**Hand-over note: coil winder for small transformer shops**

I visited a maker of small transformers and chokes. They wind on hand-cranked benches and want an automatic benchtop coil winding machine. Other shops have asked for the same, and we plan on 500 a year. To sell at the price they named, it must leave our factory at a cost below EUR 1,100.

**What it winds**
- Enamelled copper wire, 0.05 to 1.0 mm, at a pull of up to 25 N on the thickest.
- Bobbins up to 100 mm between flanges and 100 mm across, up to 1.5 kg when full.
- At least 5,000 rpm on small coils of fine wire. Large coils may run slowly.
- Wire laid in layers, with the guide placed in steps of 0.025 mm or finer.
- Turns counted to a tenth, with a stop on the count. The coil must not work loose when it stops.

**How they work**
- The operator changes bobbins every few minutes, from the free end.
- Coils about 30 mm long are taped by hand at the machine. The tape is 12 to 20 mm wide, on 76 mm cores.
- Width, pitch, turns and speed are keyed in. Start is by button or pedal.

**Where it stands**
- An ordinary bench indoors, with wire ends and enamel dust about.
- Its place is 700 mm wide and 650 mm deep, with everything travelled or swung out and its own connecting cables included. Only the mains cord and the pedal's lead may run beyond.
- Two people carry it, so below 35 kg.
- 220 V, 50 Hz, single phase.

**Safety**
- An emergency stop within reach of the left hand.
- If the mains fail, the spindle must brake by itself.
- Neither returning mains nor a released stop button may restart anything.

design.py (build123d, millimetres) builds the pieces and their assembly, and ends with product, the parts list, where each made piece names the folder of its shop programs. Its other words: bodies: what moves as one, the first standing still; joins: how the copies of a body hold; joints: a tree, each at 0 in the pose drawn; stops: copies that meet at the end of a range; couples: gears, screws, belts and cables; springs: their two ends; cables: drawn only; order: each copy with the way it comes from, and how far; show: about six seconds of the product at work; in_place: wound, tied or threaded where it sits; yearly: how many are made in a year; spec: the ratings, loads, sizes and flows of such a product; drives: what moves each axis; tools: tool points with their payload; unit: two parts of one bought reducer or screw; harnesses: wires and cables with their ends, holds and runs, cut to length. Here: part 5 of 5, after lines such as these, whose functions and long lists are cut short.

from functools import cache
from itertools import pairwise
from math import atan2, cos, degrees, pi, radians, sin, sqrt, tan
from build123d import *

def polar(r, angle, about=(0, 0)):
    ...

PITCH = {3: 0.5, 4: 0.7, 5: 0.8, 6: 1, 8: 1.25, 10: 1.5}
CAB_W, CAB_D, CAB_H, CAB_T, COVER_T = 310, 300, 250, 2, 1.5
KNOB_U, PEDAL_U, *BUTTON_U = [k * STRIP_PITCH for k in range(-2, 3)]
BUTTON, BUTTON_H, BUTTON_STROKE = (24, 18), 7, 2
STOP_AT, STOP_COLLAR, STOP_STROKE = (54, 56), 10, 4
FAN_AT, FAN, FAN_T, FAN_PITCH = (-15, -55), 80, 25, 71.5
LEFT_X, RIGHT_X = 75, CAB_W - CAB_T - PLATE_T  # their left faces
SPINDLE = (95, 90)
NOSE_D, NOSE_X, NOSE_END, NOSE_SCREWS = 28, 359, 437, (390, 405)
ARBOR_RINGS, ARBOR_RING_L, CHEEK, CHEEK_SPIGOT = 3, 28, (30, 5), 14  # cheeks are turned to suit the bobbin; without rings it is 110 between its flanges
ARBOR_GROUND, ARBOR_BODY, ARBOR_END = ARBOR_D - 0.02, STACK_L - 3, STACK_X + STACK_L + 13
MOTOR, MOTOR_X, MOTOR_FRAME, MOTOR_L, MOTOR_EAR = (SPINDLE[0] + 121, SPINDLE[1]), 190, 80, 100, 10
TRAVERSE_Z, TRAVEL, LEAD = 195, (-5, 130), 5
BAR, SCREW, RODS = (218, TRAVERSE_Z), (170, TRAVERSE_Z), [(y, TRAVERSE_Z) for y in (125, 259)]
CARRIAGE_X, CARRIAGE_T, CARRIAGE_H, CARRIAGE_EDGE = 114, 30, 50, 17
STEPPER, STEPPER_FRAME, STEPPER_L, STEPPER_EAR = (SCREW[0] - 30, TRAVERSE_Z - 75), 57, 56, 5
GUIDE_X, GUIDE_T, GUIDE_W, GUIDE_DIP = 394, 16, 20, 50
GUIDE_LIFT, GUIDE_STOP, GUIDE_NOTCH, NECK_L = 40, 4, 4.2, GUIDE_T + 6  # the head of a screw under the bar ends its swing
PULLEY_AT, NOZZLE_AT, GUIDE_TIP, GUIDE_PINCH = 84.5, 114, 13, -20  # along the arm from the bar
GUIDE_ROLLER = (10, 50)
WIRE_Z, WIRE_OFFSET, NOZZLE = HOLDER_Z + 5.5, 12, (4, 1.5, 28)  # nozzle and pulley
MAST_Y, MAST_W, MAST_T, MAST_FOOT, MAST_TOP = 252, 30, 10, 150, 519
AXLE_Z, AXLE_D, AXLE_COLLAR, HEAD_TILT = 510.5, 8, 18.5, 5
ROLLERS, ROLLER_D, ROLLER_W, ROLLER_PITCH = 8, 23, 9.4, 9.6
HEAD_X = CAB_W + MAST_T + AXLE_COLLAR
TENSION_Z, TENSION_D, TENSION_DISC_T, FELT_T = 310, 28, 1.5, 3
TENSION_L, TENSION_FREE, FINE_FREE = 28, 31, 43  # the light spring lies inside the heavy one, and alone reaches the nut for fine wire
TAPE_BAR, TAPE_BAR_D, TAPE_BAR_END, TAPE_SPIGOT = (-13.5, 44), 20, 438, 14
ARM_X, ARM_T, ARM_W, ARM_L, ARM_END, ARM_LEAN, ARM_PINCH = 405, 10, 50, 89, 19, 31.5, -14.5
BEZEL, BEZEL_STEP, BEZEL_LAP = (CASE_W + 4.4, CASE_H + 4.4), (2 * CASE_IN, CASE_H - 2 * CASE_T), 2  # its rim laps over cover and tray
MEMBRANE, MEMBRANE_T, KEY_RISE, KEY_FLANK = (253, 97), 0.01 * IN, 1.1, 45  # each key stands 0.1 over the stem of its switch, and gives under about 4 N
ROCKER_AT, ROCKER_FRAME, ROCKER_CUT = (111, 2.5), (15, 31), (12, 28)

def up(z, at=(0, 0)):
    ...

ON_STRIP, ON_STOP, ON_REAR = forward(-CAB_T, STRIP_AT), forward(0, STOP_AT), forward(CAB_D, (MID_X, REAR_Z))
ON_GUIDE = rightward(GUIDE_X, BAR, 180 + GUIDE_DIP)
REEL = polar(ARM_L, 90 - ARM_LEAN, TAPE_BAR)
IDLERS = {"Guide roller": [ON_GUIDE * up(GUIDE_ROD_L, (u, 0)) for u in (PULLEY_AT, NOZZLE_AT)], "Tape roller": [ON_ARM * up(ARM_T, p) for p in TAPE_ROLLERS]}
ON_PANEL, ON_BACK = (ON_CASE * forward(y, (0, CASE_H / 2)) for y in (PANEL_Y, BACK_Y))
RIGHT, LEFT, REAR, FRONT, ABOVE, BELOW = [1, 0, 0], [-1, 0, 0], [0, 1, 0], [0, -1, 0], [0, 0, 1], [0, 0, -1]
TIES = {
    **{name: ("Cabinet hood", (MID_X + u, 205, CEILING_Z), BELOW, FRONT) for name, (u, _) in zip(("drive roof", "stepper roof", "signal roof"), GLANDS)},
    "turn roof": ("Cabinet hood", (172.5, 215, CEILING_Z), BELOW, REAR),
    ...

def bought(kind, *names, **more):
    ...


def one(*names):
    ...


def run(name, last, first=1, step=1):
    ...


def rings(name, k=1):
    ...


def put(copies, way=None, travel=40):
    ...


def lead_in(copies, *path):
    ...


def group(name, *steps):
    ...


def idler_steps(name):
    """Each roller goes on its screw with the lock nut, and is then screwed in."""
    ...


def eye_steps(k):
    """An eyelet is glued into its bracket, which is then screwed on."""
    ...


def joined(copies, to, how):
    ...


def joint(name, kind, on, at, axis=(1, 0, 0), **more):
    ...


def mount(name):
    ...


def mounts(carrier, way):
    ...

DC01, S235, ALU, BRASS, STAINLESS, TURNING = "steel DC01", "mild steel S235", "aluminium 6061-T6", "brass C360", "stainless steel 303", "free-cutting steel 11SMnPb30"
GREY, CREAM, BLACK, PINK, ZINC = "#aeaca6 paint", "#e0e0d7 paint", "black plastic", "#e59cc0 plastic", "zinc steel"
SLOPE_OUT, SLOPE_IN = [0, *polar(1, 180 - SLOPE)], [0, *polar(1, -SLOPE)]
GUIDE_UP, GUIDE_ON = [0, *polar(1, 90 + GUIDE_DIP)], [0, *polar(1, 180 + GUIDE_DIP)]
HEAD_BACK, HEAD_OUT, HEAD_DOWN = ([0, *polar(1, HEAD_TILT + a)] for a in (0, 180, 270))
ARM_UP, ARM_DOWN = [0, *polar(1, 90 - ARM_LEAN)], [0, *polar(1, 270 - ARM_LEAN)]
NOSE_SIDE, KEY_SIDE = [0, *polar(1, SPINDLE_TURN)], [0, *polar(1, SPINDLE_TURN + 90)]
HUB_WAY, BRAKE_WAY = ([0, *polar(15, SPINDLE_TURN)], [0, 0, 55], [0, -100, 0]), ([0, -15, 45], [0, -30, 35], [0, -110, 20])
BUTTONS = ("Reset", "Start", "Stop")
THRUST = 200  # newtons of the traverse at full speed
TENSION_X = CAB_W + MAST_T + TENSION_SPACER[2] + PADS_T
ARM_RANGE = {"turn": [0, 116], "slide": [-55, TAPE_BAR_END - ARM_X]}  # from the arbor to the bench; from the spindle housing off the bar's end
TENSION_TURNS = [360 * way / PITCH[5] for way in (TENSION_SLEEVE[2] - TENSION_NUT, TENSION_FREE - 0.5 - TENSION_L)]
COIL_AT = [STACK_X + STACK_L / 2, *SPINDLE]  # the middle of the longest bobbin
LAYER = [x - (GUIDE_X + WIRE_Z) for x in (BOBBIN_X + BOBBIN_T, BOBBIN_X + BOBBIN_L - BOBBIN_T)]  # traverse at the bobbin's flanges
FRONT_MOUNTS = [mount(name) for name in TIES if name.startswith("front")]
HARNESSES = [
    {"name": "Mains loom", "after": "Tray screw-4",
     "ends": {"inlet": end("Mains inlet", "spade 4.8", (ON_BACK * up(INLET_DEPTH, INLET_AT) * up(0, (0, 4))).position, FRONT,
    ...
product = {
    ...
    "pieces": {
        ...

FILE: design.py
        **bought("STUD M4x15", "Earth stud"), **bought("STANDOFF M3x12", "Keyboard standoff"), **bought("STANDOFF M3x8", "Board standoff"),
        **bought("ISO4017 M5x90", "Tension stud"), **bought("DIN466 M5", "Tension nut"), **bought("DIN466 M10", "Reel nut"), **bought("DIN315 M5", "Guide clamp nut"),
        **bought("ISO4032 M3", "Counter sensor nut", "Inlet nut", "Jack post nut"), **bought("ISO4032 M4", "Earth nut"), **bought("ISO4032 M10", "Arbor nut"),
        **bought("ISO4035 M6", "Guide roller nut", "Tape roller nut", "Reel lock nut"), **bought("ISO10511 M4", "Fan nut", "Contactor nut"),
        **bought("ISO7089 M4", "Stepper plate washer"), **bought("spacer sleeve 5.3 x 7 x 4", "Tape clamp sleeve", material=BRASS, finish="nickel"),
        **bought("ISO4017 M5x30", "Guide clamp screw"), **bought("ISO7089 M5", "Guide clamp washer"), **bought("ISO7089 M6", "Foot washer", "Left plate washer"), **bought("ISO7089 M8", "Motor post washer"),
        **bought("serrated lock washer DIN 6798 A 3.2", "Tray earth washer", "Case earth washer", material="spring steel", finish=ZINC),
        **bought("serrated lock washer DIN 6798 A 4.3", "Earth washer", "Cover earth washer", material="spring steel", finish=ZINC),
        **bought("ISO7045 M3x6", "Keyboard screw", "Board screw", "Loom post screw", "Power supply screw"), **bought("ISO7045 M3x10", "Bridge screw"),
        **bought("ISO7045 M3x8", "Flag screw", "Case screw", "Tray screw", "Heat sink screw", "Inlet screw", "Counter disc screw"),
        **bought("ISO7045 M4x8", "Front cover screw", "Rear cover screw", "Gland plate screw", "Strip screw", "Drive screw", "Counter bracket screw"),
        **bought("ISO7045 M4x10", "Eyelet strip screw"), **bought("ISO7045 M4x35", "Fan screw"),
        **bought("ISO4762 M3x12", "Home sensor screw"), **bought("ISO4762 M3x20", "Counter sensor screw"),
        **bought("ISO4762 M4x8", "Guide stop screw", "Head tie screw"), **bought("ISO4762 M4x8", "Guide lock screw", finish=ZINC),
        **bought("ISO4762 M4x10", "Stepper screw", "Eyelet bracket screw"),
        **bought("ISO4762 M4x12", "Terminal strip screw", "Stepper plate screw", "Barrel screw", finish=ZINC),
        **bought("ISO4762 M4x20", "Support screw"), **bought("ISO4762 M4x35", "Brake screw"), **bought("ISO7045 M4x45", "Reel pin"),
        **bought("ISO4762 M5x16", "Bar bush screw"), **bought("ISO7380 M5x20", "Ball nut screw"), **bought("ISO4762 M5x30", "Tape clamp screw", finish=ZINC),
        **bought("ISO4762 M6x65", "Guide roller screw"), **bought("ISO4762 M6x75", "Tape roller screw"),  # class 12.9
        **bought("ISO4762 M6x12", "Right plate screw", "Left plate screw", "Tape bar screw", finish=ZINC),
        **bought("ISO4762 M6x16", "Foot screw", "Motor screw"),
        **bought("ISO4762 M6x20", "Housing screw", "Mast screw", "Tape block screw"),
        **bought("ISO4762 M8x25", "Traverse bar screw", "Motor plate screw"), **bought("ISO4762 M8x30", "Motor post screw", finish=ZINC),
        **bought("ISO10642 M4x12", "Bearing cap screw"), **bought("ISO10642 M4x20", "Brake plate screw"), **bought("ISO10642 M6x16", "Rod screw"),
        # Set screws, the screws of what turns or slides, and the roller axle go in with thread locker.
        **bought("ISO4026 M3x8", "Head set screw"), **bought("ISO4026 M4x6", "Hub screw", "Bush set screw"), **bought("ISO4026 M4x10", "Counter hub screw"),
        **bought("ISO4026 M5x12", "Reel hub screw"), **bought("ISO4026 M6x6", "Nose screw"), **bought("ISO4026 M6x16", "Bar set screw"),
    },
    "bodies": {
        "frame": one("Cabinet floor"),
        "spindle": [*one("Spindle", "Bearing spacer", "Spindle nut", "Brake rotor", "Spindle pulley", "Counter hub", "Counter hub screw", "Counter disc",
                         "Arbor", "Bobbin", "Winding", "Arbor washer", "Arbor nut"), *run("Arbor ring", ARBOR_RINGS), *run("Loose cheek", 2),
                    *run("Spindle inner ring", 2), *run("Spindle key", 2), *run("Nose screw", 2), "Hub screw-3", *run("Counter disc screw", 3)],
        "motor": [*one("Motor shaft", "Motor key", "Motor pulley"), "Hub screw-4"],
        "traverse": [*one("Carriage", "Ball nut", "Home flag", "Traverse bar", "Traverse bar screw", "Bar set screw", "Guide stop screw"), *run("Carriage bush", 2), *run("Bush set screw", 2),
                     *run("Ball nut screw", 6), *run("Flag screw", 2)],
        "ball screw": [*one("Ball screw", "Support spacer", "Support nut", "End inner ring", "Screw pulley", "Hub screw"), *run("Support inner ring", 2)],
        "stepper": [*one("Stepper shaft", "Stepper pulley"), "Hub screw-2"],
        "guide arm": [*one("Guide arm", "Guide clamp screw", "Pulley rod", "Nozzle rod", "Pulley inner ring", "Pulley spacer", "Nozzle holder", "Nozzle"), *run("Guide lock screw", 3),
                      *one("Guide clamp washer", "Guide clamp nut", "Eyelet bracket", "Eyelet bracket screw"), "Eyelet-5", *run("Guide roller nut", 2), *run("Guide roller screw", 2)],
        "guide pulley": one("Guide pulley", "Pulley outer ring"),
        "tape arm": [*one("Tape arm", "Tape clamp sleeve", "Tape clamp screw", "Reel barrel", "Barrel screw"), *run("Tape roller nut", 3), *run("Tape roller screw", 3)],
        "tape reel": [*one("Reel shaft", "Reel knob", "Reel lock nut", "Drag spring", "Reel hub", "Reel hub screw", "Inner disc", "Outer disc", "Reel pin", "Reel nut"), *run("Drag washer", 2)],
        "tension nut": one("Tension nut", "Tension lock nut"),
        **{f"roller {k}": [f"Roller-{k}"] for k in range(1, ROLLERS + 1)},
        **{f"{name.lower()} {k}": [f"{name}-{k}"] for name, places in IDLERS.items() for k in range(1, len(places) + 1)},
        **{f"{name.lower()} button": one(f"{name} button") for name in (*BUTTONS, "Emergency")},
        "speed knob": one("Potentiometer shaft", "Speed knob"),
        "power rocker": one("Power rocker"),
        "fan": one("Fan rotor"),
    },

    "joins": [
        *joined(one("Cabinet hood", "Left wall", "Right wall"), "Cabinet floor", "weld"),  # MIG seams, ground flush
        *joined(one("Left wall", "Right wall"), "Cabinet hood", "weld"),
        *joined(run("Contactor stud", 2), "Left wall", "weld"),
        *joined([*run("Floor nut M6", 4), *run("Floor nut M4", 6), *run("Lip nut", 3), "Earth stud-1"], "Cabinet floor", "press"),
        *joined([*run("Hood nut", 8), *run("Lip nut", 7, 4)], "Cabinet hood", "press"),
        *joined(one("Wall nut"), "Right wall", "press"),
        *[[f"Buffer-{k + 1}", f"Guide rod-{k % 2 + 1}", "press"] for k in range(4)],
        *joined(run("Spindle inner ring", 2), "Spindle", "press"),
        *joined(one("End inner ring"), "Ball screw", "press"),
        *joined(one("Pulley outer ring"), "Guide pulley", "snap"),  # behind the lip it is a press fit too
        *joined(one("Speed knob"), "Potentiometer shaft", "press"),
        *joined(one("Winding"), "Bobbin", "linked"),
        *joined(one("Nozzle"), "Nozzle holder", "glue"),
        *joined(one("Rear mesh"), "Rear cover", "glue"),
        *joined(run("Controller mesh", 2), "Controller cover", "glue"),
        *[[f"Eyelet-{k + 1}", f"Eyelet strip-{k // 2 + 1}", "glue"] for k in range(4)],
        *[[f"Eyelet-{k + 4}", f"Eyelet bracket-{k}", "glue"] for k in (1, 2, 3)],
        *joined([*run("Case nut", 4), *run("Keyboard standoff", 8), "Earth stud-3"], "Front panel", "press"),
        *joined([*run("Case nut", 8, 5), "Earth stud-2"], "Rear panel", "press"),
        *joined([*run("Case nut", 12, 9), *run("Board standoff", 12)], "Controller tray", "press"),
        *[[f"Loom post nut-{k + 1}", f"Loom post-{k // 2 + 1}", "press"] for k in range(4)],
        *joined([*one("Front panel", "Short filter"), *run("Long filter", 2)], "Key membrane", "glue"),
        *joined(one("Power switch"), "Front panel", "snap"),
        *joined(one("Stepper bridge"), "Driver board", "solder"),
        *joined(run("Controller foot", 4), "Controller tray", "glue"),
        *joined(run("Controller foot", 4), "Cabinet hood", "rests"),
        *[[mount(name), f"{carrier}-1", "glue"] for name, (carrier, *_) in TIES.items()],
    ],
    "joints": [
        joint("spindle", "hinge", "frame", (NOSE_X, *SPINDLE)),
        joint("motor", "hinge", "frame", (MOTOR_X, *MOTOR)),
        joint("traverse", "slide", "frame", (CARRIAGE_X, *BAR), range=TRAVEL),
        joint("ball screw", "hinge", "frame", (LEFT_X, *SCREW)),
        joint("stepper", "hinge", "frame", (LEFT_X, *STEPPER)),
        joint("guide arm", "hinge", "traverse", (GUIDE_X, *BAR), range=[-GUIDE_LIFT, 0], holds_by=one("Guide arm", "Traverse bar")),
        joint("guide pulley", "hinge", "guide arm", (ON_GUIDE * up(WIRE_Z, (PULLEY_AT, 0))).position),
        joint("tape arm", "turn-slide", "frame", (ARM_X, *TAPE_BAR), range=ARM_RANGE, comes_out=True, holds_by=one("Tape arm", "Tape bar")),
        joint("tape reel", "hinge", "tape arm", (ARM_X, *REEL), holds_by=one("Drag washer", "Reel barrel")),
        joint("tension nut", "screw", "frame", (TENSION_X, MAST_Y, TENSION_Z), pitch=PITCH[5], range=TENSION_TURNS),  # for 15 turns more the light spring alone presses, then the nuts run off
        *[joint(f"roller {k}", "hinge", "frame", (HEAD_X + k * ROLLER_PITCH, MAST_Y, AXLE_Z)) for k in range(1, ROLLERS + 1)],
        *[joint(f"{name.lower()} {k}", "hinge", arm, (place * up(GUIDE_ROLLER[1] / 2)).position) for name, arm in zip(IDLERS, ("guide arm", "tape arm")) for k, place in enumerate(IDLERS[name], 1)],
        *[joint(f"{name.lower()} button", "slide", "frame", (ON_STRIP * up(0, (u, 0))).position, REAR, range=[0, BUTTON_STROKE]) for name, u in zip(BUTTONS, BUTTON_U)],
        joint("emergency button", "slide", "frame", ON_STOP.position, REAR, range=[0, STOP_STROKE]),  # it latches, and a twist lets it go
        joint("speed knob", "hinge", "frame", (ON_STRIP * up(0, (KNOB_U, 0))).position, REAR, range=[-150, 150]),
        joint("power rocker", "hinge", "frame", (ON_PANEL * up(MEMBRANE_T, ROCKER_AT)).position, range=[0, 20]),
        joint("fan", "hinge", "frame", (ON_REAR * up(0, FAN_AT)).position, REAR),
    ],
    "stops": [
        *[{"joint": "traverse", "at": at, "between": ["Carriage-1", buffer]} for at, buffer in zip(TRAVEL, ("Buffer-1", "Buffer-3"))],
        *[{"joint": "guide arm", "at": at, "between": one("Guide arm", "Guide stop screw")} for at in (-GUIDE_LIFT, 0)],
        {"joint": "tension nut", "at": TENSION_TURNS[0], "between": one("Tension nut", "Tension sleeve")},
    ],
    "couples": [
        {"follows": "motor", "drive": "spindle", "between": one("Motor pulley", "Spindle pulley"), "belt": "Spindle belt-1"},
        {"follows": "ball screw", "drive": "traverse", "ratio": -360 / LEAD, "between": one("Ball screw", "Ball nut"), "unit": True},
        {"follows": "stepper", "drive": "ball screw", "between": one("Stepper pulley", "Screw pulley"), "belt": "Traverse belt-1"},
    ],
    "springs": [{"copy": copy, "from": ["frame", [TENSION_X, MAST_Y, TENSION_Z]], "to": ["tension nut", [TENSION_X + TENSION_L, MAST_Y, TENSION_Z]]}
                for copy in one("Tension spring", "Fine spring")],
    "drives": [
        {"joint": "spindle", "by": one("Motor", "Motor shaft"), "rated": 0.6, "peak": 1.2, "speed": 36000, "brake": True},
        {"joint": "traverse", "by": one("Stepper", "Stepper shaft"), "rated": THRUST, "peak": 800, "speed": 120, "brake": False},  # 0.3 N m at 900 rpm, 32:20, lead 5
    ],
    "tools": [
        {"on": "Arbor-1", "at": COIL_AT, "payload_kg": 2},
        {"on": "Nozzle-1", "at": list((ON_GUIDE * up(WIRE_Z, (NOZZLE_AT - 10 + NOZZLE[2], WIRE_OFFSET))).position), "payload_kg": 3},
    ],
    # Supplies: 220 V 50 Hz, 2.7 A, from the fused inlet through the rocker; the switching supply gives 24 V 4.2 A, regulated, and the supply board 5 V 1 A.
    # Load on the 24 V at most: traverse 40 W, brake 18, logic 6, contactor and relay 3.5, sensors and inputs 3, fan 2, which is 3 A in all.
    # Resettable fuses guard the thin wires: 0.5 A for the 24 V of sensors, inputs and contactor, 1.1 A for the 5 V.
    # Drive cable, drive socket to gland 1: mains through contactor and emergency switch to the spindle drive, which feeds the motor; earth to stud and drive.
    # Stepper cable, stepper socket to gland 2: driver board to stepper (2 A a phase), brake (24 V 0.75 A) and fan (24 V 0.08 A).
    # Signal cable, signal socket to gland 3: counter and home sensors, three buttons, pedal and emergency loop to the processor board;
    # run, direction and speed from the driver board to the spindle drive, the speed by way of the potentiometer.
    # Emergency stop: one contact breaks the drive's live wire; the other breaks the loop by which the contactor holds itself and the driver board's relay in.
    # The contactor cuts both poles of the drive's mains; the relay cuts RUN and the supply of stepper and brake, whose springs stop the spindle, as they do when the mains fail.
    # Nothing comes back until the mushroom is free and Reset is pressed: its second pole bridges the holding contact.
    # Programs are keyed in, or come through the RS-485 socket.
    "cables": [],
    "harnesses": HARNESSES,
    "order": [
        put("Cabinet floor"),
        put(run("Floor nut M6", 4), ABOVE), put([*run("Floor nut M4", 6), "Earth stud-1"], BELOW, 20), put(run("Lip nut", 3), FRONT, 8),
        group("hood", put("Cabinet hood"), put(run("Hood nut", 4), SLOPE_IN), put(run("Hood nut", 8, 5), REAR), put(run("Lip nut", 7, 4), FRONT)),
        put("@hood", ABOVE, 260), group("left wall", put("Left wall"), put(run("Contactor stud", 2), RIGHT)), put("@left wall", LEFT),
        group("wall", put("Right wall"), put("Wall nut", LEFT)), put("@wall", RIGHT),
        put(run("Foot", 4), BELOW), put(run("Foot washer", 4), BELOW), put(run("Foot screw", 4), BELOW), put("Earth nut", ABOVE),
        *[lead_in([copy for copy in mounts(carrier, way) if copy not in FRONT_MOUNTS], [30 * v for v in way], [0, CAB_D, 0])
          for carrier, way in (("Cabinet floor", ABOVE), ("Cabinet hood", BELOW), ("Left wall", RIGHT), ("Right wall", LEFT), ("Cabinet hood", REAR))],

        group("carriage", put("Carriage"), put(run("Carriage bush", 2), RIGHT), put("Bush set screw", FRONT), put(["Bush set screw-2"], REAR),
              put(one("Ball screw", "Ball nut"), LEFT, 200), put(run("Ball nut screw", 6), LEFT, 80),
              put("Home flag", ABOVE), put(run("Flag screw", 2), ABOVE)),
        group("right plate", put("Right plate"), put("Bar bush", LEFT), put(run("Bar bush screw", 4), LEFT), put(mounts("Right plate", LEFT), LEFT)),
        group("stepper", put("Stepper plate"), put(one("Stepper", "Stepper shaft"), RIGHT), put(run("Stepper screw", 4), RIGHT, 70),
              put("Stepper pulley", LEFT), put(["Hub screw-2"], REAR)),
        group("chassis", put("Left plate"), *[put(mounts("Left plate", way), way) for way in (LEFT, RIGHT)],
              put("Support housing", RIGHT), put("Support shim", LEFT), put(rings("Support", 2), LEFT), put(rings("Support"), LEFT),
              put("Support cover", LEFT), put(run("Support screw", 4), LEFT), put("Home sensor", RIGHT), put(run("Home sensor screw", 2), RIGHT),
              put(run("Guide rod", 2), RIGHT), put(run("Rod screw", 2), LEFT), put(run("Buffer", 2), RIGHT, 230), put("@carriage", RIGHT, 270),
              put("Support spacer", LEFT), put("Support nut", LEFT), put(run("Buffer", 4, 3), RIGHT), put(rings("End"), RIGHT),
              put("@right plate", RIGHT), put(run("Rod screw", 4, 3), RIGHT),
              put("@stepper", LEFT, 70), put(run("Stepper plate washer", 4), LEFT), put(run("Stepper plate screw", 4), LEFT),
              put("Screw pulley", LEFT), put("Hub screw", REAR), {**put("Traverse belt"), "in_place": "wound"}),  # an endless belt, slipped over the pulleys
        lead_in("@chassis", [-27, 0, 0], [0, 0, 19], [0, 290, 0]),
        put(run("Right plate screw", 4), RIGHT), put(run("Left plate washer", 2), BELOW), put(run("Left plate screw", 2), BELOW),

        group("shaft", put("Spindle"), put(rings("Spindle"), LEFT, 180), put("Bearing spacer", LEFT, 170)),
        group("cartridge", put("Spindle housing"), put("Circlip", RIGHT), put(["Circlip-2"], LEFT), put("@shaft", RIGHT, 180), put("Wave spring", LEFT, 120),
              put(rings("Spindle", 2), LEFT, 115), put("Spindle nut", LEFT, 100),
              put("Bearing cap", RIGHT, 80), put(run("Bearing cap screw", 4), RIGHT), put(["Spindle key-2"], KEY_SIDE)),
        put("@cartridge", RIGHT, 150), put(run("Housing screw", 4), RIGHT),
        lead_in("Brake plate", [-95, 0, 0], *BRAKE_WAY), lead_in(run("Brake plate screw", 4), [-110, 0, 0], [0, 260, 0]),
        lead_in(one("Brake magnet", "Brake rotor"), [-82, 0, 0], *BRAKE_WAY), lead_in(run("Brake screw", 3), [-95, 0, 0], [0, 260, 0]),
        group("counter disc", put("Counter hub"), put("Counter disc", LEFT), put(run("Counter disc screw", 3), LEFT)),
        lead_in("@counter disc", [-54, 0, 0], [0, -45, 80], [0, -90, 0]), lead_in("Counter hub screw", *HUB_WAY),
        lead_in("Spindle key", [12 * v for v in KEY_SIDE], [0, -30, 0], [0, 0, 70], [0, -100, 0]),
        lead_in("Spindle pulley", [-36, 0, 0], [0, -45, 80], [0, -90, 0]), lead_in(["Hub screw-3"], *HUB_WAY),
        group("counter", put("Counter bracket"), put("Counter sensor", FRONT), put(["Counter sensor-2"], REAR), put(run("Counter sensor screw", 2), FRONT), put(run("Counter sensor nut", 2), REAR)),
        lead_in("@counter", [0, -45, 0], [-12, 0, 0], [0, 0, 110], [0, -80, 0]), put(run("Counter bracket screw", 2), ABOVE, 20),
        lead_in(FRONT_MOUNTS, [0, 0, 15], [-25, 0, 0], [0, 0, 95], [0, -100, 0]),
        group("motor", put("Motor plate"), put(run("Motor post", 4), RIGHT), put(run("Motor plate screw", 4), LEFT),
              put(one("Motor", "Motor shaft"), LEFT, 50), put(run("Motor screw", 4), LEFT, 110), put("Motor key", ABOVE), put("Motor pulley", RIGHT, 110), put(["Hub screw-4"], REAR, 60)),
        lead_in("@motor", [-1, 0, 17], [0, 160, 0]), put(run("Motor post washer", 4), RIGHT), put(run("Motor post screw", 4), RIGHT),
        {**put("Spindle belt"), "in_place": "wound"},  # slipped over the free ends of both pulleys with the motor slid forward

        lead_in("Spindle drive", [0, 0, 20], [0, 240, 0]), lead_in(run("Drive screw", 2), [0, 0, 30], [25, 0, 0], [0, 240, 0]),
        *[lead_in(copies, [0, 0, 110], [0, -100, 0]) for copies in ("Terminal strip", run("Terminal strip screw", 2))],
        put(one("Emergency switch", "Emergency button"), FRONT, 50), lead_in("Emergency switch nut", [0, 45, 0], [10, 0, 90], [0, -100, 0]),
        lead_in("Contactor", [15, 0, 0], [35, -10, 0], [0, -100, 0]), lead_in(run("Contactor nut", 2), [58, 0, 0], [0, -100, 0]),
        group("strip", put("Control strip"), put(one("Potentiometer", "Potentiometer shaft"), REAR), put("Potentiometer nut", FRONT), put("Speed knob", FRONT),
              put("Pedal socket", FRONT), put("Pedal socket nut", REAR), *[put(one(f"{name} switch", f"{name} button"), FRONT) for name in BUTTONS], put(run("Switch nut", 3), REAR)),
        put("@strip", FRONT), put(run("Strip screw", 4), FRONT),
        put("Traverse bar", RIGHT, 220), lead_in("Bar set screw", [0, 0, 22], [0, 120, 0]), lead_in("Traverse bar screw", [-75, 0, 0], [0, 120, 0]),
        group("glands", put("Gland plate"), put(run("Gland", 3), REAR), put(run("Gland nut", 3), FRONT)),
        put("@glands", REAR), put(run("Cover earth washer", 11, 10), REAR), put(run("Gland plate screw", 2), REAR),
        *[lead_in([copy], [0, 0, 60], [20, -20, 50], [0, -80, 0]) for copy in ("Earth washer-1", "Earth nut-4")],
        group("rear cover", put("Rear cover"), put("Rear mesh", FRONT), put(one("Fan", "Fan rotor"), FRONT), put(run("Fan screw", 4), REAR), put(run("Fan nut", 4), FRONT)),
        put("@rear cover", REAR, 50), put(run("Cover earth washer", 9, 5), REAR), put(run("Rear cover screw", 5), REAR),
        put("Front cover", SLOPE_OUT), put(run("Cover earth washer", 4), SLOPE_OUT), put(run("Front cover screw", 4), SLOPE_OUT),

        group("guide pulley", put("Guide pulley"), put(rings("Pulley"), LEFT)),
        group("guide", put("Pulley rod"), put("@guide pulley", LEFT), put("Pulley spacer", LEFT), put("Guide arm", LEFT), put("Nozzle rod", RIGHT),
              put("Nozzle holder", RIGHT, 90), put(run("Guide lock screw", 3), GUIDE_UP), put("Nozzle", GUIDE_ON), *idler_steps("Guide roller"), *eye_steps(1),
              put("Guide clamp screw", [-v for v in GUIDE_UP])),
        put("@guide", RIGHT), put("Guide stop screw", BELOW, 12), put("Guide clamp washer", GUIDE_UP), put("Guide clamp nut", GUIDE_UP),
        group("mast", put("Mast"), put("Roller axle", RIGHT), put("Head cheek", RIGHT, 100), *[put([f"Roller-{k}", f"Roller race-{k}"], RIGHT, 100) for k in range(1, ROLLERS + 1)],
              put(["Head cheek-2"], RIGHT), put("Head tie", HEAD_DOWN), put(run("Head tie screw", 2), HEAD_DOWN), put(run("Head set screw", 2), HEAD_BACK),
              put(run("Eyelet strip", 2), HEAD_OUT), put(run("Eyelet strip screw", 2), HEAD_OUT), put(run("Eyelet", 4), HEAD_OUT), *eye_steps(2), *eye_steps(3), put("Tension stud", LEFT, 95),
              *[put([copy], RIGHT, 90) for copy in (*one("Tension spacer", "Tension sleeve", "Tension disc"), *run("Tension felt", 2), "Tension disc-2",
                                                    *one("Fine spring", "Tension spring", "Tension nut", "Tension lock nut"))]),
        put("@mast", RIGHT), put(run("Mast screw", 2), RIGHT),
        put("Arbor", RIGHT, 70), put(run("Nose screw", 2), NOSE_SIDE),
        put("Tape block", RIGHT), put(run("Tape block screw", 2), RIGHT), put("Tape bar", RIGHT), put("Tape bar screw", FRONT),
        group("reel", put("Reel shaft"), put("Reel hub", RIGHT, 90), put("Reel hub screw", [0, *polar(1, -30)]), put("Inner disc", RIGHT, 60), put("Reel pin", LEFT, 60),
              put("Outer disc", RIGHT, 50), put("Reel nut", RIGHT), put(["Drag washer-2"], LEFT, 50)),
        group("tape arm", put("Tape arm"), *idler_steps("Tape roller"), put("Reel barrel", LEFT), put("Barrel screw", ARM_UP), put("@reel", RIGHT, 60),
              *[put(name, LEFT) for name in ("Drag washer", "Drag spring", "Reel knob", "Reel lock nut")]),
        put("@tape arm", RIGHT, 210), put("Tape clamp sleeve", ARM_DOWN), put("Tape clamp screw", ARM_DOWN),
        *[put([copy], RIGHT, 140) for copy in (*one("Arbor ring", "Loose cheek", "Bobbin"), "Loose cheek-2", *run("Arbor ring", ARBOR_RINGS, 2), *one("Arbor washer", "Arbor nut"))],
        {**put("Winding"), "in_place": "wound"},

        group("front", put("Front panel"), put("Case nut", RIGHT), put(["Case nut-2"], LEFT), put(run("Case nut", 4, 3), ABOVE), put(run("Keyboard standoff", 8), FRONT),
              put(["Earth stud-3"], BELOW), put(["Earth nut-3"], ABOVE), put("Key membrane", FRONT), put(["Short filter-1", *run("Long filter", 2)], REAR),
              lead_in("Keyboard board", [0, 12, 0], [0, 0, 11], [0, 40, 0]), put(run("Keyboard screw", 8), REAR), put(one("Power switch", "Power rocker"), FRONT), put("Bezel", FRONT)),
        group("back", put("Rear panel"), put(["Case nut-5"], RIGHT), put(["Case nut-6"], LEFT), put(run("Case nut", 8, 7), ABOVE),
              put(["Earth stud-2", *one("Mains inlet", "Drive socket", "Stepper socket", "Signal socket")], REAR), put(run("Inlet screw", 2), REAR),
              put("Serial socket", FRONT), put(run("Jack post", 2), REAR),
              put(["Earth nut-2", "Signal socket nut-1", *run("Socket nut", 2), *run("Inlet nut", 2), *run("Jack post nut", 2)], FRONT),
              *[put(mounts("Rear panel", way), way) for way in (FRONT, LEFT)]),
        group("cover", put("Controller cover"), put(["Controller mesh-1"], RIGHT), put(["Controller mesh-2"], LEFT)),
        group("driver", put("Driver board"), put("Stepper bridge", ABOVE)), *[group(f"post {k}", put([f"Loom post-{k}"]), put(run("Loom post nut", 2 * k, 2 * k - 1), ABOVE)) for k in (1, 2)],
        group("controller", put("Controller tray"), put(run("Case nut", 11, 9, 2), RIGHT), put(run("Case nut", 12, 10, 2), LEFT), put(run("Board standoff", 12), BELOW),
              put("Heat sink", ABOVE), put("@driver", ABOVE, 60), put(run("Bridge screw", 2), LEFT, 12), put(one("Power supply", "Processor board", "Supply board"), ABOVE),
              put("@post 1", ABOVE), put("@post 2", ABOVE), put(run("Tray earth washer", 8, 5), BELOW), put([*run("Power supply screw", 4), *run("Heat sink screw", 2), *run("Loom post screw", 4)], BELOW),
              put(run("Board screw", 12), ABOVE, 70), put("@front", FRONT), put("@back", REAR, 60),
              put(run("Tray earth washer", 4), BELOW), put([*run("Tray screw", 4), *run("Controller foot", 4)], BELOW),
              put(["Earth washer-2"], FRONT, 15), put(["Earth nut-5"], FRONT, 15), put(["Earth washer-3"], ABOVE, 15), put(["Earth nut-6"], ABOVE, 15),
              lead_in("@cover", [0, BEZEL_LAP + 1, 0], [0, 0, 120]),
              *[put(run(name, 8, first, 2), way) for name in ("Case earth washer", "Case screw") for first, way in ((1, LEFT), (2, RIGHT))]),
        put("@controller", ABOVE), put(one("Drive plug", "Stepper plug", "Signal plug"), REAR),
    ],
    "show": [
        {"move": {"tape arm.turn": 35, "guide arm": -35}, "seconds": 0.8},
        {"move": {"traverse": LAYER[0], "guide arm": -15}, "seconds": 0.8},
        {"move": {"start button": BUTTON_STROKE}, "seconds": 0.2},
        {"move": {"start button": 0}, "seconds": 0.2},
        {"move": {"spindle": 1440, "traverse": LAYER[1], "guide pulley": -1880, "roller 1": 2700, "fan": 1800}, "seconds": 1.5, "steady": True},
        {"move": {"spindle": 2880, "traverse": LAYER[0], "guide pulley": -3760, "roller 1": 5400, "fan": 3600}, "seconds": 1.5, "steady": True},
        {"move": {"traverse": 0, "guide arm": 0, "tape arm.turn": 0, "tape reel": 360, **{f"tape roller {k}": 2280 for k in (1, 2, 3)}}, "seconds": 1.2},
    ],
    "spec": {
        "grams": 30000, "volts": 220, "watts": 600, "size": [ARBOR_END, None, AXLE_Z + ROLLER_D / 2],
        "work": [{"drive": "traverse", "by": "motor", "out": "traverse", "travel": TRAVEL[1] - TRAVEL[0], "newtons": 30, "rated": THRUST}],
        "mates": [["Cabinet hood-1", "22 hole", [STOP_AT[0], 0, STOP_AT[1]], FRONT], ["Motor plate-1", "servo 80 input"], ["Stepper plate-1", "NEMA 23 mount"],
                  ["Carriage-1", "nut housing 16"], ["Spindle housing-1", "housing seat 6005"], ["Spindle-1", "shaft seat 6005"], ["Spindle-1", "keyed shaft 19"],
                  ["Guide rod-1", "rod LM12"], ["Traverse bar-1", "rod LM20"], ["Carriage-1", "bush seat LM12"]],
        "loads": [{"on": "Arbor-1", "newtons": 30, "way": REAR, "at": COIL_AT}, {"on": "Roller axle-1", "newtons": 60, "way": BELOW},
                  {"joint": "spindle", "newton_metres": 1.2}],
    },
}
